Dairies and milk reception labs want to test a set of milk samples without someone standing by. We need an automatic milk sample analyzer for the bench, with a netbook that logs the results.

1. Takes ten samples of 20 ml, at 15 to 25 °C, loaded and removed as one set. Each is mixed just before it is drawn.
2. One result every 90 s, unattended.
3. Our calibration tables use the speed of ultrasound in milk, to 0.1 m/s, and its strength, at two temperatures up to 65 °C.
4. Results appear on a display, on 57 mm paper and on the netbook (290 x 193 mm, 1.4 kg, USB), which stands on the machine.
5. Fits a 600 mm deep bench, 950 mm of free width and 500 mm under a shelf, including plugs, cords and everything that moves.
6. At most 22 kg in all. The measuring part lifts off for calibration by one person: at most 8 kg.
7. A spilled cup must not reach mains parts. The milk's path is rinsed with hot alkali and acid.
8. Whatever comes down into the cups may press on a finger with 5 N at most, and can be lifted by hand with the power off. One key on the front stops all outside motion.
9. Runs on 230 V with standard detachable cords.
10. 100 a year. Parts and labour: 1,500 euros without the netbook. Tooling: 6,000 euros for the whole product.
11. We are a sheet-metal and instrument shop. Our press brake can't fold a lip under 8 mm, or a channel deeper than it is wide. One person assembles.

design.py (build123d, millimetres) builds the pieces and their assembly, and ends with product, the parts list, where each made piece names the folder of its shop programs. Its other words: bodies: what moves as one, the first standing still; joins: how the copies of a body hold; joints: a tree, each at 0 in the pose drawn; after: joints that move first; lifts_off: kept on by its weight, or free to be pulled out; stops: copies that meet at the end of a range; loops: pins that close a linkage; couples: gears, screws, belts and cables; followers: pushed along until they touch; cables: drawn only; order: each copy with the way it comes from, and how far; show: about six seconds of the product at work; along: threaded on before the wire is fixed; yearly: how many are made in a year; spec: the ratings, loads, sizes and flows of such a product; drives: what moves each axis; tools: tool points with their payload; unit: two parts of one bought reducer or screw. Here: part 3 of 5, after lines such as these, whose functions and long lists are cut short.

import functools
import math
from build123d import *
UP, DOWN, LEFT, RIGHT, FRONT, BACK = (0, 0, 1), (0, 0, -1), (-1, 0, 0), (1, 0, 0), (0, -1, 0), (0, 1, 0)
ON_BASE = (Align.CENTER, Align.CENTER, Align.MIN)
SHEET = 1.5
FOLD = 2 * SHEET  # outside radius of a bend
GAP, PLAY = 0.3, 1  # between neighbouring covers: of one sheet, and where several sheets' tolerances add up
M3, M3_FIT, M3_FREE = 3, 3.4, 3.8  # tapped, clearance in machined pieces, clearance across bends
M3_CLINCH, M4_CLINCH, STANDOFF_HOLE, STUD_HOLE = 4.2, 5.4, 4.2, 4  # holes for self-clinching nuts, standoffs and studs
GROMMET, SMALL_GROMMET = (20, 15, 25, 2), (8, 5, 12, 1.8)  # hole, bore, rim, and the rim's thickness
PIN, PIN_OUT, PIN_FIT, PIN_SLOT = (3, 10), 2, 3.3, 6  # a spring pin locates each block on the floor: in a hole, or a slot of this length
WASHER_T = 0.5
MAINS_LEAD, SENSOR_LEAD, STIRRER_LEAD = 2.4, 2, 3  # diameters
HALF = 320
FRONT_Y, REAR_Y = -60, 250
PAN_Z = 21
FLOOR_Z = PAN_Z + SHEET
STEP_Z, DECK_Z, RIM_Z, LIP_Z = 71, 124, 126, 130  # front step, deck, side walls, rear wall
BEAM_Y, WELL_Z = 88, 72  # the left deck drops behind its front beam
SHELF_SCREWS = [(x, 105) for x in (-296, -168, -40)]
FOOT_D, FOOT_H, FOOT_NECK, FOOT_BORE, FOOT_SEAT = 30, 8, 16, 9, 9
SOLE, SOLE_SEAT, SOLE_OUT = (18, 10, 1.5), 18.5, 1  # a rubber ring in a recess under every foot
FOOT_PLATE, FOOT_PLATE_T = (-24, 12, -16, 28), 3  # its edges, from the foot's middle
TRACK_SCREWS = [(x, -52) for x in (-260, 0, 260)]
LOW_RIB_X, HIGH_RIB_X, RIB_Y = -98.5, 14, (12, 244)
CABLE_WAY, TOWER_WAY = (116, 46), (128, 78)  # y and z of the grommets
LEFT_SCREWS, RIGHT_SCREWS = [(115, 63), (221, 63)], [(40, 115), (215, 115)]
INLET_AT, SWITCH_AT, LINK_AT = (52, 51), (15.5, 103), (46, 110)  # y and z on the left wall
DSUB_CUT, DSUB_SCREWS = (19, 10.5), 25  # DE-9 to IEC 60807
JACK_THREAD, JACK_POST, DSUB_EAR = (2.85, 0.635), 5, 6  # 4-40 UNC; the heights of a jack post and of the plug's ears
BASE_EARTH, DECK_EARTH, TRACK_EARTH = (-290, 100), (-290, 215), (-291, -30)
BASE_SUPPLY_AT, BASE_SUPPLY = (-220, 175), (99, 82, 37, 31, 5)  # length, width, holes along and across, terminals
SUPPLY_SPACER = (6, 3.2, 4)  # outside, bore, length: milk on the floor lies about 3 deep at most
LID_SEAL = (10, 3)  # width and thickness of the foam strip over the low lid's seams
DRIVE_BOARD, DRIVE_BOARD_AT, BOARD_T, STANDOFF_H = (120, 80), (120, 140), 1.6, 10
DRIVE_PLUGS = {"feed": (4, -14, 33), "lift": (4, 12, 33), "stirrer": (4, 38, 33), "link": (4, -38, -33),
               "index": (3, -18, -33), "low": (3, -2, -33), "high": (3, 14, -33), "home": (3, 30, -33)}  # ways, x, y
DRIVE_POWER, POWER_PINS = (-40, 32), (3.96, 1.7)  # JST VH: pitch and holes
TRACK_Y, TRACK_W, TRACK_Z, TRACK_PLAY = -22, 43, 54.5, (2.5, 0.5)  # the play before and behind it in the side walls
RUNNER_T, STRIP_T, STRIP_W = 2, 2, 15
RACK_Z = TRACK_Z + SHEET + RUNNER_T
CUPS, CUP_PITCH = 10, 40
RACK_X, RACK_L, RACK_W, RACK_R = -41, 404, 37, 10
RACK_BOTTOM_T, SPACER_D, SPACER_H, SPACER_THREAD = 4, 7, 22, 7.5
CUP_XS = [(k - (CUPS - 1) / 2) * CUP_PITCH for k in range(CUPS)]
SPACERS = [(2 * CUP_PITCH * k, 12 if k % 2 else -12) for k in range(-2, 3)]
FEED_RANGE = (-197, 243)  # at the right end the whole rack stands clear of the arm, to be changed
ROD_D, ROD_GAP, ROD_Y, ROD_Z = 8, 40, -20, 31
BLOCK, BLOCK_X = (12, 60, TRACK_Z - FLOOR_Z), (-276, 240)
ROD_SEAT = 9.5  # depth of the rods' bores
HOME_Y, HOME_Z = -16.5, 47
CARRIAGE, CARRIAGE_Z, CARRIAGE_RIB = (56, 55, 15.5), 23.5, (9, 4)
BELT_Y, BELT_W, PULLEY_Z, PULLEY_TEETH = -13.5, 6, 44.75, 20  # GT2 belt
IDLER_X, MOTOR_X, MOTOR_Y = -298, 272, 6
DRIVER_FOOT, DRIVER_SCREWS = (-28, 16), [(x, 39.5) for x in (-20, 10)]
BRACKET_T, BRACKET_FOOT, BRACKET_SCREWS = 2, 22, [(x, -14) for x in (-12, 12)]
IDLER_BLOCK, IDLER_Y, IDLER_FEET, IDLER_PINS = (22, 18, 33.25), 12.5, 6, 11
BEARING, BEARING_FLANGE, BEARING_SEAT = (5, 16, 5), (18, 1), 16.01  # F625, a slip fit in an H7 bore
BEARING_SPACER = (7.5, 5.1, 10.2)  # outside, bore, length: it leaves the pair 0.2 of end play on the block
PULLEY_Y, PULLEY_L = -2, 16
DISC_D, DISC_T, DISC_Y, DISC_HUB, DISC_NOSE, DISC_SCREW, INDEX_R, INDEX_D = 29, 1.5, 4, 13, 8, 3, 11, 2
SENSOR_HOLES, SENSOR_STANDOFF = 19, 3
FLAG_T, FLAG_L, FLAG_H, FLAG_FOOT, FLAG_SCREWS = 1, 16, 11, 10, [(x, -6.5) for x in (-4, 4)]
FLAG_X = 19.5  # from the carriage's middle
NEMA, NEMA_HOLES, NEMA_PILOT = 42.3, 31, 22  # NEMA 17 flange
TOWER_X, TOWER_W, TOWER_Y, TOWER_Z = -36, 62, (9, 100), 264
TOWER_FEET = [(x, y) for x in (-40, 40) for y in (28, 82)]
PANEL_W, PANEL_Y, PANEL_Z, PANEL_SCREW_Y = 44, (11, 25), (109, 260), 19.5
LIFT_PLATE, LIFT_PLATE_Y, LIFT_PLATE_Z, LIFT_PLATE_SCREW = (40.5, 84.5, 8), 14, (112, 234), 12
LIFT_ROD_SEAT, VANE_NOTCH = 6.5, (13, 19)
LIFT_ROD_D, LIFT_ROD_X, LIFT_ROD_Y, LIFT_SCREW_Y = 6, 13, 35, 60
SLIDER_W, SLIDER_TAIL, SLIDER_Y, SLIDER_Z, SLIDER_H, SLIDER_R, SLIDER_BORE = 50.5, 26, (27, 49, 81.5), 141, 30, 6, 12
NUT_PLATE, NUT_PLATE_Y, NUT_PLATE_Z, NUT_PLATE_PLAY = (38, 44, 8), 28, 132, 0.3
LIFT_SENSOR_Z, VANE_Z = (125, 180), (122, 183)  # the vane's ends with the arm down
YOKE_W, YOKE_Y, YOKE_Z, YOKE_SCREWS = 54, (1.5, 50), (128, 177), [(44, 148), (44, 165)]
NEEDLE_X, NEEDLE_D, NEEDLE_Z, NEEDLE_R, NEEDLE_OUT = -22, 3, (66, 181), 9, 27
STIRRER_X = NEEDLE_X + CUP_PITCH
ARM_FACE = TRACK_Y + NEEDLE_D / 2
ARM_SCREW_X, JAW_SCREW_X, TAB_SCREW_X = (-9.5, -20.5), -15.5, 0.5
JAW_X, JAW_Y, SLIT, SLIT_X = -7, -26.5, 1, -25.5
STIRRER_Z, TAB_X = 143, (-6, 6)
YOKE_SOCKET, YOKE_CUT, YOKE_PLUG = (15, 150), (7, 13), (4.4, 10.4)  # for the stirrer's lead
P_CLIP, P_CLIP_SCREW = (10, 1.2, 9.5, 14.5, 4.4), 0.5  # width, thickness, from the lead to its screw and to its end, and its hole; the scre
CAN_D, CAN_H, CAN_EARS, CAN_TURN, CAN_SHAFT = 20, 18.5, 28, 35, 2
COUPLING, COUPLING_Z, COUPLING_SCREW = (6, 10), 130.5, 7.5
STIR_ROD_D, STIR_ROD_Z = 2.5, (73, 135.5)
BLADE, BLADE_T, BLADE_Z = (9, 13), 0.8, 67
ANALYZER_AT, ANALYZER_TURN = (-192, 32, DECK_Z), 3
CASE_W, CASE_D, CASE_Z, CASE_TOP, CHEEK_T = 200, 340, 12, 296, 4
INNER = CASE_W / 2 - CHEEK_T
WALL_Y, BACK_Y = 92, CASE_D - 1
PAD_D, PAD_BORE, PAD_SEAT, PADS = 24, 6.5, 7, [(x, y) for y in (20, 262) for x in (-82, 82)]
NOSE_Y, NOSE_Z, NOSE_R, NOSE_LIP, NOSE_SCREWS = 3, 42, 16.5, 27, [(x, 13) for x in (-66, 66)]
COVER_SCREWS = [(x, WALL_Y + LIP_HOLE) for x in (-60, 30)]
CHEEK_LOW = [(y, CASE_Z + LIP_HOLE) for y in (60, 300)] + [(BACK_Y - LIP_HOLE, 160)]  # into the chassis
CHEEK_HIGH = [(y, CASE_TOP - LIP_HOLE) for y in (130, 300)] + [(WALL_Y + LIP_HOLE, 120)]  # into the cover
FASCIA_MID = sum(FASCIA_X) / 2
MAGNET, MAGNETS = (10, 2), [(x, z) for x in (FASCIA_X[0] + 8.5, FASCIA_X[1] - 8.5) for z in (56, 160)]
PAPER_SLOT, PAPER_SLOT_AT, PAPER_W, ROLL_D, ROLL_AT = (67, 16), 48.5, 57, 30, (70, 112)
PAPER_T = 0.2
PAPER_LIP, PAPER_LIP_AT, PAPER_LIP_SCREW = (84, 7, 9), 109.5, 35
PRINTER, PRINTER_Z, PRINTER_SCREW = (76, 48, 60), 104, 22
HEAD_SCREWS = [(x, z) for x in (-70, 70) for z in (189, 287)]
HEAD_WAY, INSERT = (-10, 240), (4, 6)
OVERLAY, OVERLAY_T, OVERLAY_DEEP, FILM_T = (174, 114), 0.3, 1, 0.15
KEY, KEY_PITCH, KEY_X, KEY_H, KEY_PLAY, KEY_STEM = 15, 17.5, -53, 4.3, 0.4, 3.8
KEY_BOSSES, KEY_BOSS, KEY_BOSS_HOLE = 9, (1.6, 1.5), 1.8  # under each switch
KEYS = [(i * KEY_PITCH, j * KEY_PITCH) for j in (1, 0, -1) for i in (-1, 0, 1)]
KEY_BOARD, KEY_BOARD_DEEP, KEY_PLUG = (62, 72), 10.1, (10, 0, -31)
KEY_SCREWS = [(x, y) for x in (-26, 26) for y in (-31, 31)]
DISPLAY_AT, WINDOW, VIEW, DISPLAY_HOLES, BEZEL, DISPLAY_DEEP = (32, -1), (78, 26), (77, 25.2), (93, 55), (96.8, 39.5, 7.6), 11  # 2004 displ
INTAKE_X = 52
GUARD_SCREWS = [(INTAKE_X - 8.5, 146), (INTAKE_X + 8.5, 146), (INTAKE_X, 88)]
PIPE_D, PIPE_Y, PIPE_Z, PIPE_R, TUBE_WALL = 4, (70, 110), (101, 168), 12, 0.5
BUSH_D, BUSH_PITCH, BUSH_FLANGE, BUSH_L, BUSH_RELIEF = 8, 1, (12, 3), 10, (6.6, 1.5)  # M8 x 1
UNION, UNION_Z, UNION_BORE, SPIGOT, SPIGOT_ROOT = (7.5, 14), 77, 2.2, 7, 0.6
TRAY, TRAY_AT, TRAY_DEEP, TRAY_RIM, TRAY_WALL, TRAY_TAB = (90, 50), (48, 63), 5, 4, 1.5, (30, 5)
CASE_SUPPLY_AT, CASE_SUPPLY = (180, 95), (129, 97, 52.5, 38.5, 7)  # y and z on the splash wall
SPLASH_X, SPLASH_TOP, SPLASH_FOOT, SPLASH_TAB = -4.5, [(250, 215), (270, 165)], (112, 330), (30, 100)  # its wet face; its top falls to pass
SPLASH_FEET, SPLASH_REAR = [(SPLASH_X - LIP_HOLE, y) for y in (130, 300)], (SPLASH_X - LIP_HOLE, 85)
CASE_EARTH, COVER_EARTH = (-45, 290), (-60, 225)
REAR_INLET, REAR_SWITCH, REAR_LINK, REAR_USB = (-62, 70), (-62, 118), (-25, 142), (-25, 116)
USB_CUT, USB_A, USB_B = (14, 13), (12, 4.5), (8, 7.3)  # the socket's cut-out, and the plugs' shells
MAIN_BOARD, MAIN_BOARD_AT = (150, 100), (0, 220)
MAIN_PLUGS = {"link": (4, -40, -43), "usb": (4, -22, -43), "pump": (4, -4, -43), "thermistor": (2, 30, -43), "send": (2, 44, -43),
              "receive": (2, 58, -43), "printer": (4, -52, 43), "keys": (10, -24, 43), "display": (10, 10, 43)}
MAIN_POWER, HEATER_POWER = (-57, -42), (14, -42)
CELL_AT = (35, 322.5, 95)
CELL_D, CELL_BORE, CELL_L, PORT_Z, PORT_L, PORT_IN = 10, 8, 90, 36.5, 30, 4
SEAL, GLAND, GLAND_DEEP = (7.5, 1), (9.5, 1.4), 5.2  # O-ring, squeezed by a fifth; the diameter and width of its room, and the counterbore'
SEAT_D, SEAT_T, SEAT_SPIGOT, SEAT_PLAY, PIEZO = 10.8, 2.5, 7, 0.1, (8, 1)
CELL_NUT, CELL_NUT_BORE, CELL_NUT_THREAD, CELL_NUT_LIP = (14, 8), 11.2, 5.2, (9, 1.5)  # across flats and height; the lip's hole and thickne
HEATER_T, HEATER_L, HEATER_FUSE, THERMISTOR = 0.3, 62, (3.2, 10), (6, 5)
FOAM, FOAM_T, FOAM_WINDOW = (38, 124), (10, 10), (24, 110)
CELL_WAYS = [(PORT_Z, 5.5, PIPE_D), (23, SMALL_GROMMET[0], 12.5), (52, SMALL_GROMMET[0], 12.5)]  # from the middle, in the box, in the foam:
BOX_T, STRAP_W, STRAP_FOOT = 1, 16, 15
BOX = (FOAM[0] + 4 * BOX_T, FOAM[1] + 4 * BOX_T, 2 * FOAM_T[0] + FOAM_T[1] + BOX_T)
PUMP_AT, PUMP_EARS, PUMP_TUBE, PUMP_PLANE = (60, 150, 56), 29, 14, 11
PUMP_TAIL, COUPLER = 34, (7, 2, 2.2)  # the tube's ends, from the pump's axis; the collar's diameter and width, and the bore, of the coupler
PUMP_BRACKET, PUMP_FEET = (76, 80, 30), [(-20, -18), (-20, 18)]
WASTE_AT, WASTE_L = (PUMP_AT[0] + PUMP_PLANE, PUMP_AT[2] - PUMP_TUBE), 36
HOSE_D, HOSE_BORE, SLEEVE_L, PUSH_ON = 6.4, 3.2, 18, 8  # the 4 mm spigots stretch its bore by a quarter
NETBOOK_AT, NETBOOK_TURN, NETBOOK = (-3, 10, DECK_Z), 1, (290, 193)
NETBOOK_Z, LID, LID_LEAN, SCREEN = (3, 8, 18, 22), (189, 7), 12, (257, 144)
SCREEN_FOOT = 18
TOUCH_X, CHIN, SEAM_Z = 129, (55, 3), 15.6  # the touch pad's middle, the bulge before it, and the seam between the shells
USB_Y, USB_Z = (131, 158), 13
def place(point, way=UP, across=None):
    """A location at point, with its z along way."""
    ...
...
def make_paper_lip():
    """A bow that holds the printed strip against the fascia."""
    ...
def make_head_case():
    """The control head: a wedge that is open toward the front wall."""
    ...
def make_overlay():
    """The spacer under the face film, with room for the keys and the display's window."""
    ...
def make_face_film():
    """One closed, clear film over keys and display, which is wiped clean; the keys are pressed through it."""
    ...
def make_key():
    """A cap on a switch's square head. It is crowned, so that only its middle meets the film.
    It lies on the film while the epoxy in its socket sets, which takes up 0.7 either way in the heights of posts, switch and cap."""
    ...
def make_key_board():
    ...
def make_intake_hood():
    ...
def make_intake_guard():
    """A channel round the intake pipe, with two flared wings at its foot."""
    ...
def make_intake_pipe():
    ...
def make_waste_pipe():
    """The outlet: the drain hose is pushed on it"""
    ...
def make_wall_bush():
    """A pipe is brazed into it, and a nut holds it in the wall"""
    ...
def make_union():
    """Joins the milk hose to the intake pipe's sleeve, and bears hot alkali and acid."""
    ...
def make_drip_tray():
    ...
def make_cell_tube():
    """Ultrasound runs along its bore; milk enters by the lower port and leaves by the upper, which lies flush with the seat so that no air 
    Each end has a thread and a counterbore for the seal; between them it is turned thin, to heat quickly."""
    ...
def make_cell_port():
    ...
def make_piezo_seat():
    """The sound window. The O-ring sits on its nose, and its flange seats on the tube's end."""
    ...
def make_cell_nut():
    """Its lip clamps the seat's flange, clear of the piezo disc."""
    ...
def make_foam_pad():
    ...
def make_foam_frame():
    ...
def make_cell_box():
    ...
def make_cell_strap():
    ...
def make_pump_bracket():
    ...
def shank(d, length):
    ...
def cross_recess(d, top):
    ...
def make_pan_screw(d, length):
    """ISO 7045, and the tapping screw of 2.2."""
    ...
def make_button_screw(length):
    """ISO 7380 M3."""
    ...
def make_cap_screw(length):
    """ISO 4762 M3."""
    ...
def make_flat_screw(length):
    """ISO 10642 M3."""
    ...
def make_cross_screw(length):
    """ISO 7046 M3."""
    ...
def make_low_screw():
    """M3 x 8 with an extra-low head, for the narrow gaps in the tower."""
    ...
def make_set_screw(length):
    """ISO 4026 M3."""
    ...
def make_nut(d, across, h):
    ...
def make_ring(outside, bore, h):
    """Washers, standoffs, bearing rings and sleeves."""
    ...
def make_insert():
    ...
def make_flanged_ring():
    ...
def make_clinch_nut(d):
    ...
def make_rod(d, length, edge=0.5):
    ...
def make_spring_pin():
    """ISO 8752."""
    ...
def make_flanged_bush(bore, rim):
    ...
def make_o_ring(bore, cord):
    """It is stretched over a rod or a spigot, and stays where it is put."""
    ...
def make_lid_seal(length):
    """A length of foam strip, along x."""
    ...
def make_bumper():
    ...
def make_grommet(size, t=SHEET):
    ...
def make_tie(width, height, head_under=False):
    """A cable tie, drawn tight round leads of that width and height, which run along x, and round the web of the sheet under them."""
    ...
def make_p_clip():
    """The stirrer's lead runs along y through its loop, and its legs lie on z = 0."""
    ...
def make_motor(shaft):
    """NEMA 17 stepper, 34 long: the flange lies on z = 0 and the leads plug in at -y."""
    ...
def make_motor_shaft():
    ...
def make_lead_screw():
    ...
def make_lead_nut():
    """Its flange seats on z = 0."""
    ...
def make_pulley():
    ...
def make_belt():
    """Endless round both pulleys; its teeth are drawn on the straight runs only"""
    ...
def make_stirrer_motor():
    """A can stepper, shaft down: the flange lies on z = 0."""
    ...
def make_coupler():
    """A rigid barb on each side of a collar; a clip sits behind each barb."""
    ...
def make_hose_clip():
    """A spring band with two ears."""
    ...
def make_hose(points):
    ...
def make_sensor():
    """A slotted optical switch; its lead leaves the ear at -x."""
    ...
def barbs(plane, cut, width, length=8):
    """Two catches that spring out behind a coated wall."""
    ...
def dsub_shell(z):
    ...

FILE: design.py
def make_link_socket():
    """DE-9; its flange lies behind the wall, whose outside is z = 0."""
    with BuildPart() as socket:
        with BuildSketch(Plane.XY.offset(-SHEET)):
            RectangleRounded(31, 12.5, 1)
        extrude(amount=-3)
        extrude(dsub_shell(-10), 15)
        holes([(x, 0, -SHEET) for x in both(DSUB_SCREWS)], DOWN, JACK_THREAD[0], 3)
    return socket.part


def make_jack_post():
    """Holds the socket in the wall, and takes the plug's lock screw."""
    with BuildPart() as post:
        shank(JACK_THREAD[0], 6)
        with BuildSketch():
            RegularPolygon(4.75 / 2, 6, major_radius=False, rotation=30)
        extrude(amount=JACK_POST)
        holes([(0, 0, JACK_POST)], DOWN, JACK_THREAD[0], 4.5)
    return post.part


HOOD_BOLTS = [(x, 28) for x in (-6, 6)]


def make_link_plug():
    ear = JACK_POST + DSUB_EAR
    side = [(9.5, 0.5), (9.5, JACK_POST), (16, JACK_POST), (16, ear, 1), (9.5, ear), (9.5, 41, 2)]
    with BuildPart() as plug:
        extrude(outline(Plane.XZ, side + [(-x, *rest) for x, *rest in side[::-1]]), 8.5, both=True)
        extrude(dsub_shell(0), 5, mode=Mode.SUBTRACT)
        holes([(x, 0, 0) for x in both(DSUB_SCREWS)], UP, 3.2, ear)
        for y in (-8.5, 8.5):
            holes(on_y(HOOD_BOLTS, y), (0, -y, 0), 5, 3)
        holes(on_y(HOOD_BOLTS, 8.5), FRONT, 2.6, 17)
        for x in (-9.5, 9.5):  # the seam between its halves
            slab(both(1, x), both(0.6), (ear + 4, 41), Mode.SUBTRACT)
    return plug.part


def make_hood_bolt():
    """With its nut; it closes the plug's hood."""
    with BuildPart() as bolt:
        turned([(0, -7.5), (2.3, -7.5), (2.3, -5.5), (1.25, -5.5), (1.25, 5.5), (2.3, 5.5), (2.3, 7.5, 1), (0, 7.5)])
        cross_recess(2.5, 7.5)
    return bolt.part


def make_lock_screw():
    with BuildPart() as screw:
        shank(JACK_THREAD[0], DSUB_EAR + 3.5)
        turned([(0, 0), (2.6, 0), (2.6, 2, 0.8), (0, 2)])
        slab(both(6), both(0.8), (1, 2), Mode.SUBTRACT)
    return screw.part


def make_stirrer_socket():
    """Its leads leave sideways behind the wall."""
    w, h = YOKE_CUT
    with BuildPart() as socket:
        Box(w + 2, h + 2, 1, align=ON_BASE)
        with BuildSketch():
            RectangleRounded(w - 0.2, h - 0.2, 0.5)
        extrude(amount=-7)
        barbs(Plane.YZ, h, 4, 6)
        slab(*map(both, YOKE_PLUG), (1, -4), Mode.SUBTRACT)
    return socket.part


def make_stirrer_plug():
    with BuildPart() as plug:
        slab(*map(both, YOKE_PLUG), (-4, 1))
        slab(*map(both, YOKE_CUT), (1, 6))
    return plug.part


def make_usb_socket():
    w, h = USB_CUT
    with BuildPart() as socket:
        Box(w + 4, h + 4, 1.5, align=ON_BASE)
        with BuildSketch():
            RectangleRounded(w - 0.2, h - 0.2, 0.5)
        extrude(amount=-20)
        barbs(Plane.XZ, w, 5)
        slab(*map(both, USB_B), (1.5, -9), Mode.SUBTRACT)
    return socket.part


def make_usb_plug(shell):
    """The socket's mouth is z = 0."""
    with BuildPart() as plug:
        slab(*map(both, shell), (-9, 3))
        with BuildSketch(Plane.XY.offset(3)):
            RectangleRounded(shell[0] + 4, shell[1] + 3.5, 2.5)
        extrude(amount=19)
        with Locations(*[(0, y, 13 + 2 * k) for y in both(shell[1] + 3.5) for k in range(4)]):  # grip ribs
            Box(shell[0], 1, 1, mode=Mode.SUBTRACT)
        turned([(0, 22), *[p for k in range(3) for p in ((3.8 - 0.4 * k, 22 + 3 * k), (3.8 - 0.4 * k, 24 + 3 * k), (2.4, 24 + 3 * k), (2.4, 25 + 3 * k))], (0, 31)])
    return plug.part


def make_usb_stick():
    with BuildPart() as stick:
        slab(*map(both, USB_A), (-9, 3))
        extrude(outline(Plane.XZ, [(-9, 3), (9, 3), (9, 50, 4), (-9, 50, 4)]), 4, both=True)
    return stick.part


def make_ring_terminal():
    with BuildPart() as terminal:
        Cylinder(4, 0.8, align=ON_BASE)
        slab((0, 8), both(3), (0, 0.8))
        with Locations(place((7, 0, 1.6), RIGHT)):
            Cylinder(2.2, 10, align=ON_BASE)
        holes([(0, 0, 0)], UP, 4.3, 0.8)
    return terminal.part


PLUG_H = 10


@functools.cache
def make_connector(ways, pitch=2.5):
    """A keyed JST header with its plug in it: XH at 2.5 pitch, VH at 3.96."""
    length = (ways - 1) * pitch + 4.9
    with BuildPart() as connector:
        Box(length, 5.8, 7, align=ON_BASE)
        Box(length - 1.6, 4, PLUG_H, align=ON_BASE)
    return connector.part


def make_heater():
    """An etched foil round the whole tube, at 1.5 W a square centimetre, with its thermal fuse at the side and a window for the thermistor."""
    r, (d, length) = CELL_D / 2, HEATER_FUSE
    with BuildPart() as heater:
        Cylinder(r + HEATER_T, HEATER_L)
        with Locations((r + d / 2, 0, 0)):
            Cylinder(d / 2 + 0.1, length)
        Cylinder(r, HEATER_L, mode=Mode.SUBTRACT)
        slab(both(THERMISTOR[0] + 1), (-CELL_D, 0), both(THERMISTOR[1] + 2, CELL_WAYS[1][0]), Mode.SUBTRACT)
    return heater.part


def make_thermistor():
    """A bead on a saddle that is glued to the tube."""
    r, (w, h) = CELL_D / 2, THERMISTOR
    with BuildPart() as probe:
        Cylinder(r + 0.5, h)
        slab(both(w), (-CELL_D, 0), both(h), Mode.INTERSECT)
        with Locations((0, -r - 1.5, 0)):
            Cylinder(1.5, h)
        Cylinder(r + 0.05, h, mode=Mode.SUBTRACT)
    return probe.part


def make_key_switch():
    with BuildPart() as switch:
        Box(12, 12, 3.5, align=ON_BASE)
        Cylinder(3.4, 4.3, align=ON_BASE)
        Box(KEY_STEM, KEY_STEM, 7.3, align=ON_BASE)
        with Locations(*[(0, y, -KEY_BOSS[1]) for y in both(KEY_BOSSES)]):
            Cylinder(KEY_BOSS[0] / 2, KEY_BOSS[1], align=ON_BASE)
    return switch.part


def make_display_module():
    """The board's front lies on z = 0."""
    with BuildPart() as module:
        slab(both(98), both(60), (-BOARD_T, 0))
        Box(*BEZEL, align=ON_BASE)
        slab(*map(both, VIEW), (1, BEZEL[2]), Mode.SUBTRACT)
        slab((-40, 0), (25, 30), (-BOARD_T - 6, -BOARD_T))  # its header
        holes(on_z(corners(*DISPLAY_HOLES), 0), DOWN, 3, BOARD_T)
    return module.part


def make_display_glass():
    with BuildPart() as glass:
        slab(*map(both, VIEW), (1, BEZEL[2] - 0.2))
    return glass.part


def make_printer():
    """A 58 mm thermal printer with its roll bay; the middle of its back is the origin."""
    w, depth, h = PRINTER
    bay = ROLL_AT[1] - ROLL_D / 2 - PRINTER_Z
    with BuildPart() as printer:
        slab(both(w), (-depth, 0), both(h))
        slab(both(PAPER_W + 2), (-38, -6), (bay, h), Mode.SUBTRACT)
        slab(both(PAPER_W + 2), (-depth, -32), (bay - 14, bay + 3), Mode.SUBTRACT)
        with Locations(place((0, -43, bay - 12), RIGHT)):
            Cylinder(4, PAPER_W + 4)  # the platen
        slab(both(12), (0, 4), both(6))  # its socket
        holes([(x, 0, 0) for x in (-PRINTER_SCREW, PRINTER_SCREW)], FRONT, M3, 5.5)
    return printer.part


def make_paper_strip():
    y, low = ROLL_AT[0], ROLL_AT[1] - ROLL_D / 2
    with BuildPart() as paper:
        along_x([(41, 151), (27, low - 7.5, 8), (51, low - 7.5, 4), (56, low + 0.1, 3), (y, low + 0.1)], both(PAPER_W), PAPER_T)
        with Locations(place((0, *ROLL_AT), RIGHT)):
            Cylinder(ROLL_D / 2, PAPER_W)
            Cylinder(ROLL_D / 2 - PAPER_T, PAPER_W, mode=Mode.SUBTRACT)
    return paper.part


# The netbook, bought

KEY_ROWS = [[1.5] + [1] * 12 + [1.5], [1] * 13 + [2], [1.5] + [1] * 12 + [1.5], [1.8] + [1] * 11 + [2.2], [2.3] + [1] * 10 + [2.7], [1.2, 1, 1, 1.1, 5.2, 1, 1, 1.2, 1.15, 1.15]]
KEY_UNIT, KEY_ROW, KEY_FIELD = 17.5, 18, (13.5, 70)
PALM_RISE = math.degrees(math.atan2(NETBOOK_Z[3] - NETBOOK_Z[2], NETBOOK[1]))
KNUCKLES, KNUCKLE = [place((x, 2, -LID[1] / 2), RIGHT) for x in (-105, 105)], (4.5, 22, 1.5)  # radius, length, pin
KEY_PLATE = ((KEY_FIELD[0] - 4, KEY_FIELD[0] + 15 * KEY_UNIT + 4), (KEY_FIELD[1] - 4, KEY_FIELD[1] + 6 * KEY_ROW - 3), (-2, -1))
PALM = Pos(0, 0, NETBOOK_Z[2]) * Rot(PALM_RISE, 0, 0)
HINGE = Pos(NETBOOK[0] / 2, NETBOOK[1], NETBOOK_Z[3] - 3) * Rot(90 - LID_LEAN, 0, 0)

def make_netbook_base():
    (w, depth), (under, chin, front, back) = NETBOOK, NETBOOK_Z
    with BuildPart() as base:
        with BuildSketch():
            RectangleRounded(w, depth, 9, align=Align.MIN)
        extrude(amount=back)
        extrude(outline(Plane.YZ, [(0, chin + 3), (4, chin), (30, under), (depth, under), (depth, back), (0, front)]), w, mode=Mode.INTERSECT)
        with BuildSketch(Plane.XY.offset(SEAM_Z)):
            with Locations((w / 2, depth / 2)):
                Rectangle(w + 2, depth + 2)
                RectangleRounded(w - 1, depth - 1, 8.5, mode=Mode.SUBTRACT)
        extrude(amount=0.5, mode=Mode.SUBTRACT)
        with BuildSketch(Plane.XY.offset(chin + 3)):
            with Locations((TOUCH_X, 0)):
                Ellipse(*CHIN)
        extrude(amount=SEAM_Z - chin - 3)
        with Locations(*corners(w - 50, depth - 60, w / 2, depth / 2 + 12)):
            Cylinder(6, under, align=ON_BASE)
        with Locations(PALM):
            windows([(w / 2, KEY_FIELD[1] + 3 * KEY_ROW - 3, 1)], DOWN, RIGHT, (15 * KEY_UNIT + 3, 6 * KEY_ROW - 4), 2, 2)
            windows([(TOUCH_X, 42, 1)], DOWN, RIGHT, (62, 48), 2, 1.6)  # touch pad
            windows([(x, 9, 1) for x in both(31.4, TOUCH_X)], DOWN, RIGHT, (30.6, 14), 2, 2)  # its buttons
            slab(*KEY_PLATE, Mode.SUBTRACT)
        with Locations(*[HINGE * where for where in KNUCKLES]):
            Cylinder(*KNUCKLE[:2])
            Cylinder(KNUCKLE[2], KNUCKLE[1], mode=Mode.SUBTRACT)
        for y in USB_Y:
            slab((w - 9, w), both(USB_A[0], y), both(USB_A[1], USB_Z), Mode.SUBTRACT)
    return base.part


def make_netbook_keys():
    with BuildPart() as keys:
        with BuildSketch(Plane.XY.offset(-1)):
            for k, row in enumerate(KEY_ROWS[::-1]):
                depth = KEY_ROW - 2.5 if k < 5 else 9
                for n, units in enumerate(row):
                    with Locations((KEY_FIELD[0] + KEY_UNIT * (sum(row[:n]) + units / 2), KEY_FIELD[1] + 1 + KEY_ROW * k + depth / 2)):
                        Rectangle(units * KEY_UNIT - 2.5, depth)
        extrude(amount=2.4)
        slab(*KEY_PLATE)
    return keys.part


def screen_slab(rim, zs, mode=Mode.ADD):
    slab(both(SCREEN[0] + 2 * rim), (SCREEN_FOOT - rim, SCREEN_FOOT + SCREEN[1] + rim), zs, mode)


def make_netbook_lid():
    """It rises along y from its hinge and is read from +z."""
    (h, t), w = LID, NETBOOK[0]
    with BuildPart() as lid:
        extrude(outline(Plane.XY, [(-w / 2, 0), (w / 2, 0), (w / 2, h, 10), (-w / 2, h, 10)]), -t)
        fillet(lid.faces().sort_by(Axis.Z)[0].edges().filter_by(lambda e: e.center().Y > 1), 3)
        screen_slab(0, (-1, 0), Mode.SUBTRACT)
        screen_slab(4, (-3, -1), Mode.SUBTRACT)
        with Locations(*KNUCKLES):
            Cylinder(KNUCKLE[0] + GAP, KNUCKLE[1] + GAP, mode=Mode.SUBTRACT)
            Cylinder(KNUCKLE[2], KNUCKLE[1] + GAP)
        holes([(0, h - 8, 0)], DOWN, 9, 0.8)  # camera
        holes([(x, h - 8, 0) for x in (-32, 14, 32)], DOWN, 3, 0.8)
        with BuildSketch():  # rubber pads
            with Locations(*[(x, h - 19) for x in (-54, 54)]):
                SlotOverall(14, 5)
            with Locations(*[(x, 92) for x in (-138, 138)]):
                SlotOverall(12, 4, rotation=90)
        extrude(amount=0.8)
    return lid.part


def make_netbook_screen():
    with BuildPart() as screen:
        screen_slab(3, (-3, -1))
    return screen.part


# Placing

TOWER = Pos(TOWER_X, 0, 0)
TRUCK = Pos(RACK_X, ROD_Y, 0)
RACK = Pos(RACK_X, TRACK_Y, RACK_Z)
CASE = Pos(*ANALYZER_AT) * Rot(0, 0, ANALYZER_TURN)
HEAD = CASE * Location(FACE)
BOOK = Pos(*NETBOOK_AT) * Rot(0, 0, NETBOOK_TURN)
RACK_TOP = RACK_BOTTOM_T + SPACER_H
ROD_YS = both(ROD_GAP, ROD_Y)
CAN_Z = STIRRER_Z + SHEET
STIRRER = TOWER * Pos(STIRRER_X, TRACK_Y, 0)
BEARINGS = [place((IDLER_X, y, PULLEY_Z), way) for y, way in ((IDLER_Y - BEARING_FLANGE[1], BACK), (IDLER_Y - BEARING_FLANGE[1] + BEARING_SPACER[2] + 2 * BEARING[2], FRONT))]

FEED_MOTOR = place((MOTOR_X, MOTOR_Y, PULLEY_Z), FRONT, LEFT)
LIFT_MOTOR = TOWER * place((0, LIFT_SCREW_Y, LIFT_PLATE_Z[0]), UP, LEFT)
PULLEYS = [place((x, PULLEY_Y, PULLEY_Z), FRONT, RIGHT) for x in (MOTOR_X, IDLER_X)]
DISC = place((IDLER_X, PULLEY_Y, PULLEY_Z), BACK, LEFT) * Rot(0, 0, FEED_RANGE[1] % CUP_PITCH * 360 / CUP_PITCH)
PUMP = CASE * place(PUMP_AT, RIGHT, BACK)
CELL = CASE * Pos(*CELL_AT)
SEATS = [CELL * place((0, 0, s * CELL_L / 2), (0, 0, s), RIGHT) for s in (-1, 1)]
SEAL_X, SEAL_Y = (-HALF, TOWER_X - TOWER_W / 2), (BEAM_Y + SHEET, REAR_Y - SHEET - LID_SEAL[0])  # ends of the rear seal, and of the side seals
SUPPLIES = [place((*BASE_SUPPLY_AT, FLOOR_Z + SUPPLY_SPACER[2]), UP, FRONT), CASE * place((SPLASH_X - SHEET, *CASE_SUPPLY_AT), LEFT, BACK)]
INLETS, SWITCHES, LINKS = ([place((-HALF, *left), LEFT, FRONT), CASE * place((rear[0], BACK_Y, rear[1]), BACK, LEFT)]
                           for left, rear in ((INLET_AT, REAR_INLET), (SWITCH_AT, REAR_SWITCH), (LINK_AT, REAR_LINK)))
EARTHS = [place((*BASE_EARTH, FLOOR_Z), UP, RIGHT), CASE * place((*CASE_EARTH, CASE_FLOOR), UP, LEFT)]
COVER_EARTHS = [place((*DECK_EARTH, WELL_Z - SHEET), DOWN, RIGHT), CASE * place((COVER_EARTH[0], CASE_FRONT, COVER_EARTH[1]), BACK, DOWN),
                place((*TRACK_EARTH, TRACK_Z), DOWN, LEFT)]
EARTH_NUT, EARTH_STEP = 3.2, 4  # a nut, and a nut with its ring
STACKS = [(where * Pos(0, 0, WASHER_T), count) for where, count in zip(EARTHS + COVER_EARTHS, (3, 2, 1, 1, 1))]  # the inlet's earth has the lowest ring to itself
RINGS = [[where * Pos(0, 0, EARTH_NUT + k * EARTH_STEP) * Rot(0, 0, 90 * k) for k in range(count)] for where, count in STACKS]
STIRRER_SOCKET = TOWER * place((YOKE_SOCKET[0], YOKE_Y[0], YOKE_SOCKET[1]), FRONT, RIGHT)
LEAD_CLIP = TOWER * place((P_CLIP_SCREW, YOKE_Y[0] + SHEET, ARM_MID - P_CLIP[2]), BACK, UP)
USB_SOCKET = CASE * place((REAR_USB[0], BACK_Y, REAR_USB[1]), BACK, LEFT)
USB_PORTS = [BOOK * place((NETBOOK[0], y, USB_Z), RIGHT, BACK) for y in USB_Y]
USB_PLUGS = [USB_PORTS[0], USB_SOCKET * Pos(0, 0, 1.5)]
WALL_PLUGS = [place((x, y, 19.75), RIGHT, BACK) for x, y in ((-280, 350), (-210, 450))]  # on the bench
SENSORS = {"index": place((SENSOR_STANDOFF - HALF, INDEX_Y, PULLEY_Z), RIGHT, FRONT),
           "home": place((BLOCK_X[1] - BLOCK[0] / 2, ROD_Y + HOME_Y, HOME_Z), LEFT, BACK),
           **{name: TOWER * place((0, TOWER_Y[1] - SENSOR_STANDOFF, z), FRONT, LEFT) for name, z in zip(("low", "high"), LIFT_SENSOR_Z)}}
FLAGS = [TRUCK * place((FLAG_X, HOME_Y, CARRIAGE_TOP), UP, LEFT), TOWER * place((0, SLIDER_Y[2], SLIDER_Z + SLIDER_H / 2), BACK, DOWN)]
GROMMETS = [place((LOW_RIB_X, *CABLE_WAY), RIGHT), place((HIGH_RIB_X, *CABLE_WAY), LEFT), place((HIGH_RIB_X, *TOWER_WAY), LEFT),
            place((TOWER_X, TOWER_Y[1], TOWER_WAY[1]), BACK), CASE * place((HEAD_WAY[0], WALL_Y, HEAD_WAY[1]), FRONT)]
BUSHES = [CASE * place((INTAKE_X, WALL_Y - SHEET, PIPE_Z[1]), BACK), CASE * place((WASTE_AT[0], BACK_Y, WASTE_AT[1]), FRONT)]
DRIVE = Pos(*DRIVE_BOARD_AT, PAN_Z + STANDOFF_H)
MAIN = CASE * place((MAIN_BOARD_AT[0], BACK_Y - STANDOFF_H, MAIN_BOARD_AT[1]), FRONT, RIGHT)
KEYPAD = HEAD * Pos(KEY_X, 0, -KEY_BOARD_DEEP - BOARD_T)
KEY_SEATS = [HEAD * Pos(KEY_X + x, y, OVERLAY_T - OVERLAY_DEEP - KEY_H) for x, y in KEYS]
DISPLAY = HEAD * Pos(*DISPLAY_AT, -DISPLAY_DEEP)
PRINTER_AT = CASE * Pos(FASCIA_MID, WALL_Y, PRINTER_Z)
KEYPAD_PLUG = KEYPAD * place((*KEY_PLUG[1:], 0), DOWN, RIGHT)
PLUGS = {**{f"drive {name}": (ways, DRIVE * Pos(x, y, BOARD_T)) for name, (ways, x, y) in DRIVE_PLUGS.items()},
         **{f"main {name}": (ways, MAIN * Pos(x, y, BOARD_T)) for name, (ways, x, y) in MAIN_PLUGS.items()},
         "keypad": (KEY_PLUG[0], KEYPAD_PLUG)}
POWER_PLUGS = [DRIVE * Pos(*DRIVE_POWER, BOARD_T), MAIN * Pos(*MAIN_POWER, BOARD_T), MAIN * Pos(*HEATER_POWER, BOARD_T)]
BOX_Y = CASE_REAR - BOX[2]
PORT_END = CELL_AT[1] - PORT_IN - PORT_L
PUMP_PORT_Y = PUMP_AT[1] + PUMP_TAIL + COUPLER[1]
COUPLERS = [PUMP * place((PUMP_TAIL, y, PUMP_PLANE), RIGHT, BACK) for y in (PUMP_TUBE, -PUMP_TUBE)]
WASTE_Y = BACK_Y - 20
HOSES = [[(INTAKE_X, PIPE_Y[1] - PUSH_ON, PIPE_Z[1]), (INTAKE_X, 130, PIPE_Z[1]), (CELL_AT[0], 262, CELL_AT[2] - PORT_Z), (CELL_AT[0], PORT_END + PUSH_ON, CELL_AT[2] - PORT_Z)],
         [(CELL_AT[0], PORT_END + PUSH_ON, CELL_AT[2] + PORT_Z), (CELL_AT[0], 262, CELL_AT[2] + PORT_Z), (WASTE_AT[0], 225, PUMP_AT[2] + PUMP_TUBE), (WASTE_AT[0], PUMP_PORT_Y, PUMP_AT[2] + PUMP_TUBE)],
         [(WASTE_AT[0], PUMP_PORT_Y, WASTE_AT[1]), (WASTE_AT[0], WASTE_Y + PUSH_ON, WASTE_AT[1])]]
CLIPS = [CASE * place(Vector(end) + (Vector(near) - Vector(end)).normalized() * PUSH_ON / 2, BACK, RIGHT) for hose in HOSES for end, near in (hose[:2], hose[:-3:-1])]
CLIPS += [where * Pos(0, 0, -PUSH_ON / 2) * Rot(0, 0, -90) for where in COUPLERS]
CLINCHED = [  # the M3 nuts in each sheet: its frame, their seats, the way that their bodies look, and the way by which they get there
    ("Bottom pan", Location(), on_z(FOOT_SCREWS + TRACK_SCREWS, FLOOR_Z), UP, UP),
    ("Bottom pan", Location(), on_y(SHELF_SCREWS, REAR_Y - SHEET), FRONT, UP),
    ("Bottom pan", Location(), on_x(BASE_INLET_SCREWS, SHEET - HALF), RIGHT, UP),
    ("Low rib", Location(), on_z(RIB_FEET[:2], FLOOR_Z + SHEET), UP, LEFT),
    ("Low rib", Location(), on_z(LOW_RIB_TOP, WELL_Z - 2 * SHEET), DOWN, LEFT),
    ("High rib", Location(), on_z(RIB_FEET[2:], FLOOR_Z + SHEET), UP, RIGHT),
    ("High rib", Location(), on_z(HIGH_RIB_TOP, DECK_Z - 2 * SHEET), DOWN, LEFT),
    ("Left deck", Location(), on_x(LEFT_SCREWS, 2 * SHEET - HALF), RIGHT, DOWN),
    ("Right deck", Location(), on_x(RIGHT_SCREWS, HALF - 2 * SHEET), LEFT, DOWN),
    ("Motor bracket", Pos(MOTOR_X, MOTOR_Y, FLOOR_Z), on_z(BRACKET_SCREWS, BRACKET_T), UP, UP),
    ("Tower casing", TOWER, on_y(CAP_SCREWS, TOWER_Y[1] - SHEET), FRONT, UP),
    ("Analyzer chassis", CASE, on_z(PADS[2:], CASE_FLOOR), UP, UP),
    *[("Analyzer chassis", CASE, on_x(CHEEK_LOW, s * (INNER - SHEET)), (-s, 0, 0), UP) for s in (-1, 1)],
    ("Analyzer chassis", CASE, on_y(CASE_INLET_SCREWS, CASE_REAR), FRONT, FRONT),
    ("Splash wall", CASE, on_z(SPLASH_FEET, CASE_FLOOR + SHEET), UP, LEFT),
    ("Splash wall", CASE, on_y([SPLASH_REAR], CASE_REAR - SHEET), FRONT, LEFT),
    ("Nose", CASE, on_z(PADS[:2] + NOSE_SCREWS, CASE_FLOOR + SHEET), UP, BACK),
    ("Analyzer cover", CASE, on_z(COVER_SCREWS, CASE_FLOOR + SHEET), UP, BACK),
    ("Analyzer cover", CASE, on_y(GUARD_SCREWS, CASE_FRONT), BACK, BACK),
    *[("Analyzer cover", CASE, on_x(CHEEK_HIGH, s * (INNER - SHEET)), (-s, 0, 0), BACK) for s in (-1, 1)],
    ("Intake hood", CASE, on_y(HOOD_SCREWS, WALL_Y - SHEET), FRONT, DOWN),
    ("Cell box", CASE, [(CELL_AT[0], BOX_Y + BOX_T, CELL_AT[2])], BACK, BACK),
    ("Cell strap", CASE, on_y(STRAP_SCREWS, CASE_REAR - SHEET), FRONT, FRONT),
    ("Pump bracket", CASE * Pos(*PUMP_AT[:2], CASE_FLOOR), on_z(PUMP_FEET, BRACKET_T), UP, LEFT),
    ("Pump bracket", CASE * Pos(*PUMP_AT), [(-BRACKET_T, 0, z) for z in (-PUMP_EARS, PUMP_EARS)], LEFT, LEFT),
]


def at(points, way, piece, frame=Location()):
    """Copies at the points, with their z along way: a screw's head looks that way."""
    return [frame * place(p, way) * piece for p in points]


def plugs(ways):
    return [where * make_connector(n) for n, where in PLUGS.values() if n == ways]


if __name__ == "__main__":
    pan, button, cap, flat = make_pan_screw, make_button_screw, make_cap_screw, make_flat_screw
    set_screw, washer, standoff, sole = make_set_screw(4), make_ring(7, 3.2, WASHER_T), make_ring(STANDOFF_HOLE, M3, STANDOFF_H), make_ring(*SOLE)
    low_screw, clinch_nut, earth_nut, ring_terminal = make_low_screw(), make_clinch_nut(M3), make_nut(4, 7, EARTH_NUT), make_ring_terminal()
    foot_plate, lift_plate, cup, key = make_foot_plate(), make_lift_plate(), make_cup(), make_key()
    feed_bush, lift_bush, sensor, clip, grommet = make_flanged_bush(ROD_D, 15), make_flanged_bush(LIFT_ROD_D, 12), make_sensor(), make_hose_clip(), make_grommet(GROMMET)
    pulley, seat, pad, key_switch = make_pulley(), make_piezo_seat(), make_foam_pad(), make_key_switch()
    turns = [Rot(0, 180, 0), Pos(0, 0, -FOOT_PLATE_T), Pos(0, 0, -FOOT_PLATE_T) * Rot(0, 0, 180), Rot(180, 0, 0)]  # of the foot plates
    sides = ((-1, LEFT), (1, RIGHT))
    assembly = Compound(children=[
        # base
        Pos() * make_bottom_pan(),  # Bottom pan-1
        *at(on_z(FEET, FLOOR_Z) + on_z(shifted(TOWER_FEET, TOWER_X, 0), FLOOR_Z + SHEET), UP, make_clinch_nut(4)),  # Clinch nut
        *[frame * place(p, way) * clinch_nut for _, frame, points, way, _ in CLINCHED for p in points],  # Small clinch nut
        *[Pos(x, y, PAN_Z) * turn * foot_plate for (x, y), turn in zip(FEET, turns)],  # Foot plate
        *at(on_z(FOOT_SCREWS, PAN_Z - FOOT_PLATE_T), DOWN, button(6)),  # Foot plate screw
        *at(on_z(FEET, 0), UP, make_base_foot()),  # Base foot
        *at(on_z(FEET, FOOT_SEAT), DOWN, pan(4, 16)),  # Base foot screw
        *at(on_z(FEET, 0), UP, sole) + at(on_z(PADS, 0), UP, sole, CASE),  # Sole
        Pos(LOW_RIB_X, 0, 0) * make_low_rib(),  # Low rib-1
        Pos(HIGH_RIB_X, 0, 0) * make_high_rib(),  # High rib-1
        *at(on_z(RIB_FEET, PAN_Z), DOWN, button(6)),  # Rib screw
        Pos() * make_left_deck(),  # Left deck-1
        Pos(-HALF, 0, 0) * make_deck_rim(),  # Deck rim-1
        Pos() * make_right_deck(),  # Right deck-1
        *at(on_x(LEFT_SCREWS, -HALF), LEFT, button(6)) + at(on_x(RIGHT_SCREWS, HALF), RIGHT, button(6)),  # Wall screw
        *at(on_z(LOW_RIB_TOP, WELL_Z) + on_z(HIGH_RIB_TOP, DECK_Z), UP, button(6)),  # Deck screw
        *[place((x, sum(SEAL_Y) / 2, WELL_Z), UP, BACK) * make_lid_seal(SEAL_Y[1] - SEAL_Y[0]) for x in (SEAL_X[0] + LID_SEAL[0] / 2, SEAL_X[1] - LID_SEAL[0] / 2)],  # Side seal
        Pos(sum(SEAL_X) / 2, SEAL_Y[1] + LID_SEAL[0] / 2, WELL_Z) * make_lid_seal(SEAL_X[1] - SEAL_X[0]),  # Rear seal-1
        Pos() * make_rear_shelf(),  # Rear shelf-1
        *at(on_y(SHELF_SCREWS, REAR_Y + SHEET), BACK, button(6)),  # Shelf screw
        Pos() * make_track_channel(),  # Track channel-1
        *at(on_z(CHANNEL_SCREWS, TRACK_Z + SHEET), UP, button(6)),  # Channel screw
        Pos(0, TRACK_Y, TRACK_Z + SHEET) * make_runner(),  # Runner-1
        Pos() * make_track_cover(),  # Track cover-1
        *at(on_z(TRACK_SCREWS, PAN_Z - SHEET), DOWN, button(6)),  # Track cover screw
        Pos(0, FRONT_Y + FOLD + STRIP_W / 2, STEP_Z) * make_track_strip(),  # Track strip-1
        # rack feed
        Pos(BLOCK_X[0], ROD_Y, FLOOR_Z) * make_end_block(),  # End block-1
        Pos(BLOCK_X[1], ROD_Y, FLOOR_Z) * make_home_block(),  # Home block-1
        *at(on_z(FLOOR_PINS, FLOOR_Z - PIN_OUT), UP, make_spring_pin()),  # Spring pin
        *at(on_z(BLOCK_SCREWS + IDLER_SCREWS, PAN_Z), DOWN, button(8)),  # Block screw
        *at([(BLOCK_X[0] + BLOCK[0] / 2 - ROD_SEAT, y, ROD_Z) for y in ROD_YS], RIGHT, make_rod(ROD_D, BLOCK_X[1] - BLOCK_X[0] - BLOCK[0] + 2 * ROD_SEAT)),  # Feed rod
        *[place((x, ROD_Y + s * ((ROD_GAP + ROD_D) / 2 + 4), ROD_Z), (0, s, 0)) * set_screw for s in (-1, 1) for x in BLOCK_X],  # Feed rod screw
        *at([(x - s * (BLOCK[0] / 2 + 1), y, ROD_Z) for x, s in zip(BLOCK_X, (-1, 1)) for y in ROD_YS], RIGHT, make_o_ring(7.5, 2)),  # End buffer
        TRUCK * Pos(0, 0, CARRIAGE_Z) * make_carriage(),  # Carriage-1
        *[place((RACK_X + s * CARRIAGE[0] / 2, y, ROD_Z), way) * feed_bush for s, way in sides for y in ROD_YS],  # Feed bush
        Pos(RACK_X, 0, 0) * make_rack_driver(),  # Rack driver-1
        *at(on_y(shifted(DRIVER_SCREWS, RACK_X, 0), CARRIAGE_FRONT - SHEET), FRONT, button(8)),  # Driver screw
        Pos(RACK_X, BELT_Y, CARRIAGE_TOP) * make_belt_clamp(),  # Belt clamp-1
        *at(on_z(CARRIAGE_CLAMP, CARRIAGE_TOP + BRACKET_T), UP, button(8), TRUCK),  # Belt clamp screw
        FLAGS[0] * make_flag(),  # Flag-1
        FLAGS[1] * make_lift_vane(),  # Lift vane-1
        *[where * Pos(x, y, FLAG_T) * pan(M3, 6) for where in FLAGS for x, y in FLAG_SCREWS],  # Flag screw
        *[where * sensor for where in SENSORS.values()],  # Home switch
        *[SENSORS[name] * Pos(x, 0, -SENSOR_STANDOFF) * make_ring(STANDOFF_HOLE, M3, SENSOR_STANDOFF) for name in ("index", "low", "high") for x in both(SENSOR_HOLES)],  # Sensor standoff
        *[SENSORS[name] * Pos(x, 0, 3.2) * pan(M3, 6) for name in ("index", "low", "high") for x in both(SENSOR_HOLES)],  # Sensor screw
        *at([(x, 0, 3.2) for x in both(SENSOR_HOLES)], UP, pan(M3, 8), SENSORS["home"]),  # Block sensor screw
        Pos(MOTOR_X, MOTOR_Y, FLOOR_Z) * make_motor_bracket(),  # Motor bracket-1
        *at(on_z(shifted(BRACKET_SCREWS, MOTOR_X, MOTOR_Y), PAN_Z), DOWN, washer),  # Bracket washer
        *at(on_z(shifted(BRACKET_SCREWS, MOTOR_X, MOTOR_Y), PAN_Z - WASHER_T), DOWN, button(6)),  # Bracket screw
        FEED_MOTOR * make_motor(5),  # Feed motor-1
        FEED_MOTOR * Rot(0, 0, 180) * make_motor_shaft(),  # Feed motor shaft-1
        *at(on_z(corners(NEMA_HOLES, NEMA_HOLES), BRACKET_T), UP, button(6), FEED_MOTOR),  # Feed motor screw
        *[where * pulley for where in PULLEYS],  # Pulley
        *[where * Rot(0, 0, turn) * place((0, tip + 5, 3.5), BACK) * make_set_screw(5) for where, tips in zip(PULLEYS, ((2, 2.5), (2.5, 2.5))) for turn, tip in zip((0, -90), tips)],  # Pulley screw
        place((IDLER_X, BELT_Y + BELT_W / 2, PULLEY_Z), FRONT, RIGHT) * make_belt(),  # Belt-1
        Pos(IDLER_X, IDLER_Y + IDLER_BLOCK[1] / 2, FLOOR_Z) * make_idler_block(),  # Idler block-1
        *[where * make_flanged_ring() for where in BEARINGS],  # Bearing outer ring
        *[where * make_ring(8.5, BEARING[0], BEARING[2]) for where in BEARINGS],  # Bearing inner ring
        BEARINGS[0] * Pos(0, 0, BEARING[2]) * make_bearing_spacer(),  # Bearing spacer-1
        BEARINGS[1] * make_idler_shaft(),  # Idler shaft-1
        DISC * make_index_disc(),  # Index disc-1
        DISC * place((0, DISC_HUB / 2, DISC_SCREW), BACK) * set_screw,  # Index disc screw-1
        # rack
        RACK * make_rack_bottom_plate(),  # Rack bottom plate-1
        *at(on_z(SPACERS, RACK_BOTTOM_T), UP, make_rack_spacer(), RACK),  # Rack spacer
        *at(on_z(SPACERS, 0), DOWN, flat(10), RACK),  # Rack bottom screw
        RACK * Pos(0, 0, RACK_TOP) * make_rack_top_plate(),  # Rack top plate-1
        *at(on_z(SPACERS, RACK_TOP + SHEET), UP, pan(M3, 8), RACK),  # Rack top screw
        *[RACK * Pos(x, 0, RACK_BOTTOM_T) * cup for x in CUP_XS],  # Cup
        # tower and lift
        TOWER * make_tower_casing(),  # Tower casing-1
        TOWER * make_tower_side(),  # Tower side-1
        *at(on_z(TOWER_FEET, PAN_Z), DOWN, pan(4, 8), TOWER),  # Tower screw
        TOWER * make_tower_cap(),  # Tower cap-1
        *at(on_y(CAP_SCREWS, TOWER_Y[1] + SHEET), BACK, button(6), TOWER),  # Tower cap screw
        TOWER * make_tower_panel(),  # Tower panel-1
        *[TOWER * place((s * PANEL_W / 2, PANEL_SCREW_Y, z), way) * low_screw for s, way in sides for z in PLATE_MIDDLES],  # Panel screw
        *[TOWER * Pos(0, 0, z) * Rot(0, turn, 0) * Pos(0, 0, -LIFT_PLATE[2] / 2) * lift_plate for z, turn in zip(PLATE_MIDDLES, (0, 180))],  # Lift plate
        *at(on_y(PLATE_SCREWS, TOWER_Y[1]), BACK, button(8), TOWER),  # Lift plate screw
        *at(on_z(LIFT_RODS, LIFT_PLATE_Z[0] + LIFT_PLATE[2] - LIFT_ROD_SEAT), UP, make_rod(LIFT_ROD_D, LIFT_PLATE_Z[1] - LIFT_PLATE_Z[0] - LIFT_PLATE[2] + 2 * LIFT_ROD_SEAT), TOWER),  # Lift rod
        *[TOWER * place((s * (LIFT_ROD_X + LIFT_ROD_D / 2 + 4), LIFT_ROD_Y, z), way) * set_screw for z in PLATE_MIDDLES for s, way in sides],  # Lift rod screw
        *at(on_z(LIFT_RODS, LIFT_PLATE_Z[0] + LIFT_PLATE[2]), UP, make_stop_sleeve(), TOWER),  # Stop sleeve

        TOWER * Pos(0, LIFT_ROD_Y, LIFT_PLATE_Z[1]) * make_bumper(),  # Lift buffer-1
        LIFT_MOTOR * make_motor(8),  # Lift motor-1
        LIFT_MOTOR * make_lead_screw(),  # Lead screw-1
        *at(on_z(LIFT_MOTOR_SCREWS, LIFT_PLATE_Z[0] + LIFT_PLATE[2]), UP, cap(12), TOWER),  # Lift motor screw
        TOWER * Pos(0, 0, SLIDER_Z) * make_slider(),  # Slider-1
        *at(on_z(LIFT_RODS, SLIDER_Z), DOWN, lift_bush, TOWER) + at(on_z(LIFT_RODS, SLIDER_Z + SLIDER_H), UP, lift_bush, TOWER),  # Lift bush
        TOWER * Pos(0, 0, NUT_PLATE_Z) * make_nut_plate(),  # Nut plate-1
        TOWER * Pos(0, LIFT_SCREW_Y, NUT_PLATE_Z) * make_lead_nut(),  # Lead nut-1
        *at(on_z(NUT_HOLES, NUT_PLATE_Z - 3.5), DOWN, cap(10), TOWER),  # Lead nut screw
        # arm
        TOWER * make_yoke(),  # Yoke-1
        *[TOWER * place((s * YOKE_W / 2, y, z), way) * low_screw for s, way in sides for y, z in YOKE_SCREWS],  # Yoke screw
        STIRRER_SOCKET * make_stirrer_socket(),  # Stirrer socket-1
        STIRRER_SOCKET * make_stirrer_plug(),  # Stirrer plug-1
        LEAD_CLIP * make_p_clip(),  # Lead clip-1
        LEAD_CLIP * Pos(P_CLIP[2], 0, 2 * P_CLIP[1]) * button(10),  # Lead clip screw-1
        TOWER * LOOP_TIES[0] * make_tie(STIRRER_LEAD, STIRRER_LEAD),  # Yoke tie-1
        TOWER * LOOP_TIES[1] * make_tie(STIRRER_LEAD, STIRRER_LEAD, head_under=True),  # Tower tie-1
        TOWER * Pos(0, 0, ARM_MID) * make_arm_block(),  # Arm block-1
        *at([(x, YOKE_Y[0] + SHEET, ARM_MID) for x in ARM_SCREW_X], BACK, button(8), TOWER),  # Arm screw
        TOWER * Pos(NEEDLE_X, TRACK_Y, NEEDLE_Z[0]) * make_needle(),  # Needle-1
        TOWER * place((JAW_SCREW_X, JAW_Y, ARM_MID), FRONT) * make_cross_screw(12),  # Needle clamp screw-1
        TOWER * make_stirrer_plate(),  # Stirrer plate-1
        TOWER * place((TAB_SCREW_X, ARM_FACE - SHEET, ARM_MID), FRONT) * washer,  # Stirrer plate washer-1
        TOWER * place((TAB_SCREW_X, ARM_FACE - SHEET - WASHER_T, ARM_MID), FRONT) * pan(M3, 8),  # Stirrer plate screw-1
        STIRRER * Pos(0, 0, CAN_Z) * Rot(0, 0, CAN_TURN) * make_stirrer_motor(),  # Stirrer motor-1
        STIRRER * Pos(0, 0, STIR_ROD_Z[1]) * make_rod(CAN_SHAFT, CAN_Z + CAN_H + 1 - STIR_ROD_Z[1]),  # Stirrer motor shaft-1
        *at(on_z(CAN_SCREWS, CAN_Z + 0.8), UP, pan(2, 6), TOWER),  # Stirrer motor screw
        *at(on_z(CAN_SCREWS, STIRRER_Z), DOWN, make_nut(2, 4, 1.6), TOWER),  # Stirrer motor nut
        STIRRER * Pos(0, 0, COUPLING_Z) * make_stirrer_sleeve(),  # Stirrer sleeve-1
        STIRRER * place((4, 0, COUPLING_Z + COUPLING_SCREW), RIGHT) * pan(2, 3),  # Stirrer sleeve screw-1
        STIRRER * Pos(0, 0, STIR_ROD_Z[0]) * make_stirrer_rod(),  # Stirrer rod-1
        STIRRER * place((0, BLADE_T / 2, BLADE_Z), FRONT, RIGHT) * make_stirrer_blade(),  # Stirrer blade-1
        # analyzer's case
        CASE * make_analyzer_chassis(),  # Analyzer chassis-1
        CASE * make_splash_wall(),  # Splash wall-1
        *at(on_z(SPLASH_FEET, CASE_Z), DOWN, pan(M3, 6), CASE) + at(on_y([SPLASH_REAR], BACK_Y), BACK, pan(M3, 6), CASE),  # Splash wall screw
        CASE * make_nose(),  # Nose-1
        CASE * make_analyzer_cover(),  # Analyzer cover-1
        *at(on_z(NOSE_SCREWS + COVER_SCREWS, CASE_Z), DOWN, pan(M3, 6), CASE),  # Floor screw
        *at(on_z(PADS, 0), UP, make_analyzer_foot(), CASE),  # Analyzer foot
        *at(on_z(PADS, PAD_SEAT), DOWN, cap(10), CASE),  # Analyzer foot screw
        CASE * Pos(-INNER, 0, 0) * make_left_cheek(),  # Left cheek-1
        CASE * Pos(INNER, 0, 0) * make_right_cheek(),  # Right cheek-1
        *[CASE * place((s * CASE_W / 2, y, z), way) * flat(8) for s, way in sides for y, z in CHEEK_LOW + CHEEK_HIGH],  # Cheek screw
        CASE * Pos(*TRAY_AT, NOSE_Z) * make_drip_tray(),  # Drip tray-1
        # printer
        CASE * make_printer_fascia(),  # Printer fascia-1
        *at(on_y(MAGNETS, WALL_Y), FRONT, make_rod(*MAGNET, 0.15), CASE),  # Magnet
        CASE * Location(FASCIA) * Pos(0, PAPER_LIP_AT, 0) * make_paper_lip(),  # Paper lip-1
        *at([(x, PAPER_LIP_AT, -SHEET) for x in (-PAPER_LIP_SCREW, PAPER_LIP_SCREW)], DOWN, pan(2.2, 6.5), CASE * Location(FASCIA)),  # Paper lip screw
        PRINTER_AT * make_printer(),  # Printer-1
        CASE * place((FASCIA_MID - PAPER_W / 2, *ROLL_AT), RIGHT) * make_ring(ROLL_D - 2 * PAPER_T, 12, PAPER_W),  # Paper roll-1
        CASE * Pos(FASCIA_MID, 0, 0) * make_paper_strip(),  # Paper strip-1
        *at(on_y(PRINTER_SCREWS + HOOD_SCREWS, CASE_FRONT), BACK, pan(M3, 6), CASE),  # Front screw
        # control head
        CASE * make_head_case(),  # Head case-1
        *at(on_y(HEAD_SCREWS, WALL_Y), BACK, make_insert(), CASE),  # Head insert
        *at(on_y(HEAD_SCREWS, CASE_FRONT), BACK, button(8), CASE),  # Head screw
        HEAD * Pos(0, 0, -OVERLAY_DEEP) * make_overlay(),  # Overlay-1
        HEAD * Pos(0, 0, OVERLAY_T - OVERLAY_DEEP) * make_face_film(),  # Face film-1
        DISPLAY * make_display_module(),  # Display-1
        DISPLAY * make_display_glass(),  # Display glass-1
        *at(on_z(corners(*DISPLAY_HOLES), -BOARD_T), DOWN, pan(2.2, 6.5), DISPLAY) + at(on_z(KEY_SCREWS, 0), DOWN, pan(2.2, 6.5), KEYPAD),  # Head board screw
        KEYPAD * make_key_board(),  # Key board-1
        *[KEYPAD * Pos(x, y, BOARD_T) * key_switch for x, y in KEYS],  # Key switch
        *[KEY_SEATS[k] * key for k in (0, 1, 3, 4, 5, 7, 8)],  # Key
        KEY_SEATS[2] * key,  # Stop key-1
        KEY_SEATS[6] * key,  # Sample key-1
        # the milk's way
        CASE * Pos(INTAKE_X, 0, 0) * make_intake_hood(),  # Intake hood-1
        CASE * Pos(INTAKE_X, 0, 0) * make_intake_guard(),  # Intake guard-1
        *at(on_y(GUARD_SCREWS, WALL_Y - SHEET), FRONT, pan(M3, 6), CASE),  # Guard screw
        CASE * Pos(INTAKE_X, PIPE_Y[0], PIPE_Z[0]) * make_intake_pipe(),  # Intake pipe-1
        CASE * place((WASTE_AT[0], WASTE_Y, WASTE_AT[1]), BACK) * make_waste_pipe(),  # Waste pipe-1
        *[where * make_wall_bush() for where in BUSHES],  # Wall bush
        *[where * Pos(0, 0, n * SHEET) * make_nut(BUSH_D, 13, 4) for where, n in zip(BUSHES, (2, 1))],  # Wall bush nut
        CASE * Pos(INTAKE_X, PIPE_Y[0], UNION_Z) * make_union(),  # Union-1
        CASE * Pos(INTAKE_X, PIPE_Y[0], UNION_Z + UNION[1]) * make_ring(HOSE_D, HOSE_BORE, SLEEVE_L),  # Hose sleeve-1
        CASE * make_hose(HOSES[0]),  # Cell hose-1
        CASE * make_hose(HOSES[1]),  # Pump hose-1
        CASE * make_hose(HOSES[2]),  # Waste hose-1
        *[where * make_coupler() for where in COUPLERS],  # Hose coupler
        *[where * clip for where in CLIPS],  # Hose clip
        CELL * make_cell_tube(),  # Cell tube-1
        *at([(0, -PORT_IN, z) for z in (-PORT_Z, PORT_Z)], FRONT, make_cell_port(), CELL),  # Cell port
        *[where * seat for where in SEATS],  # Piezo seat
        *[where * Pos(0, 0, SEAT_T - PIEZO[1]) * make_rod(*PIEZO) for where in SEATS],  # Piezo disc
        *[where * Pos(0, 0, GLAND[1] / 2 - GLAND_DEEP) * make_o_ring(*SEAL) for where in SEATS],  # Cell seal
        *[where * Pos(0, 0, SEAT_T + CELL_NUT_LIP[1] - CELL_NUT[1]) * make_cell_nut() for where in SEATS],  # Cell nut
        CELL * make_heater(),  # Heater-1
        CELL * Pos(0, 0, CELL_WAYS[1][0]) * make_thermistor(),  # Thermistor-1
        CASE * place((CELL_AT[0], BOX_Y, CELL_AT[2]), BACK, LEFT) * make_cell_box(),  # Cell box-1
        *[CASE * place((CELL_AT[0], y, CELL_AT[2]), BACK, LEFT) * pad for y in (BOX_Y + BOX_T, CASE_REAR - FOAM_T[0])],  # Foam pad
        CASE * place((CELL_AT[0], BOX_Y + BOX_T + FOAM_T[0], CELL_AT[2]), BACK, LEFT) * make_foam_frame(),  # Foam frame-1
        CASE * place((CELL_AT[0], CASE_REAR, CELL_AT[2]), FRONT, RIGHT) * make_cell_strap(),  # Cell strap-1
        *at([(CELL_AT[0], BOX_Y - SHEET, CELL_AT[2])], FRONT, pan(M3, 6), CASE) + at(on_y(STRAP_SCREWS, BACK_Y), BACK, pan(M3, 6), CASE),  # Strap screw
        CASE * Pos(*PUMP_AT[:2], CASE_FLOOR) * make_pump_bracket(),  # Pump bracket-1
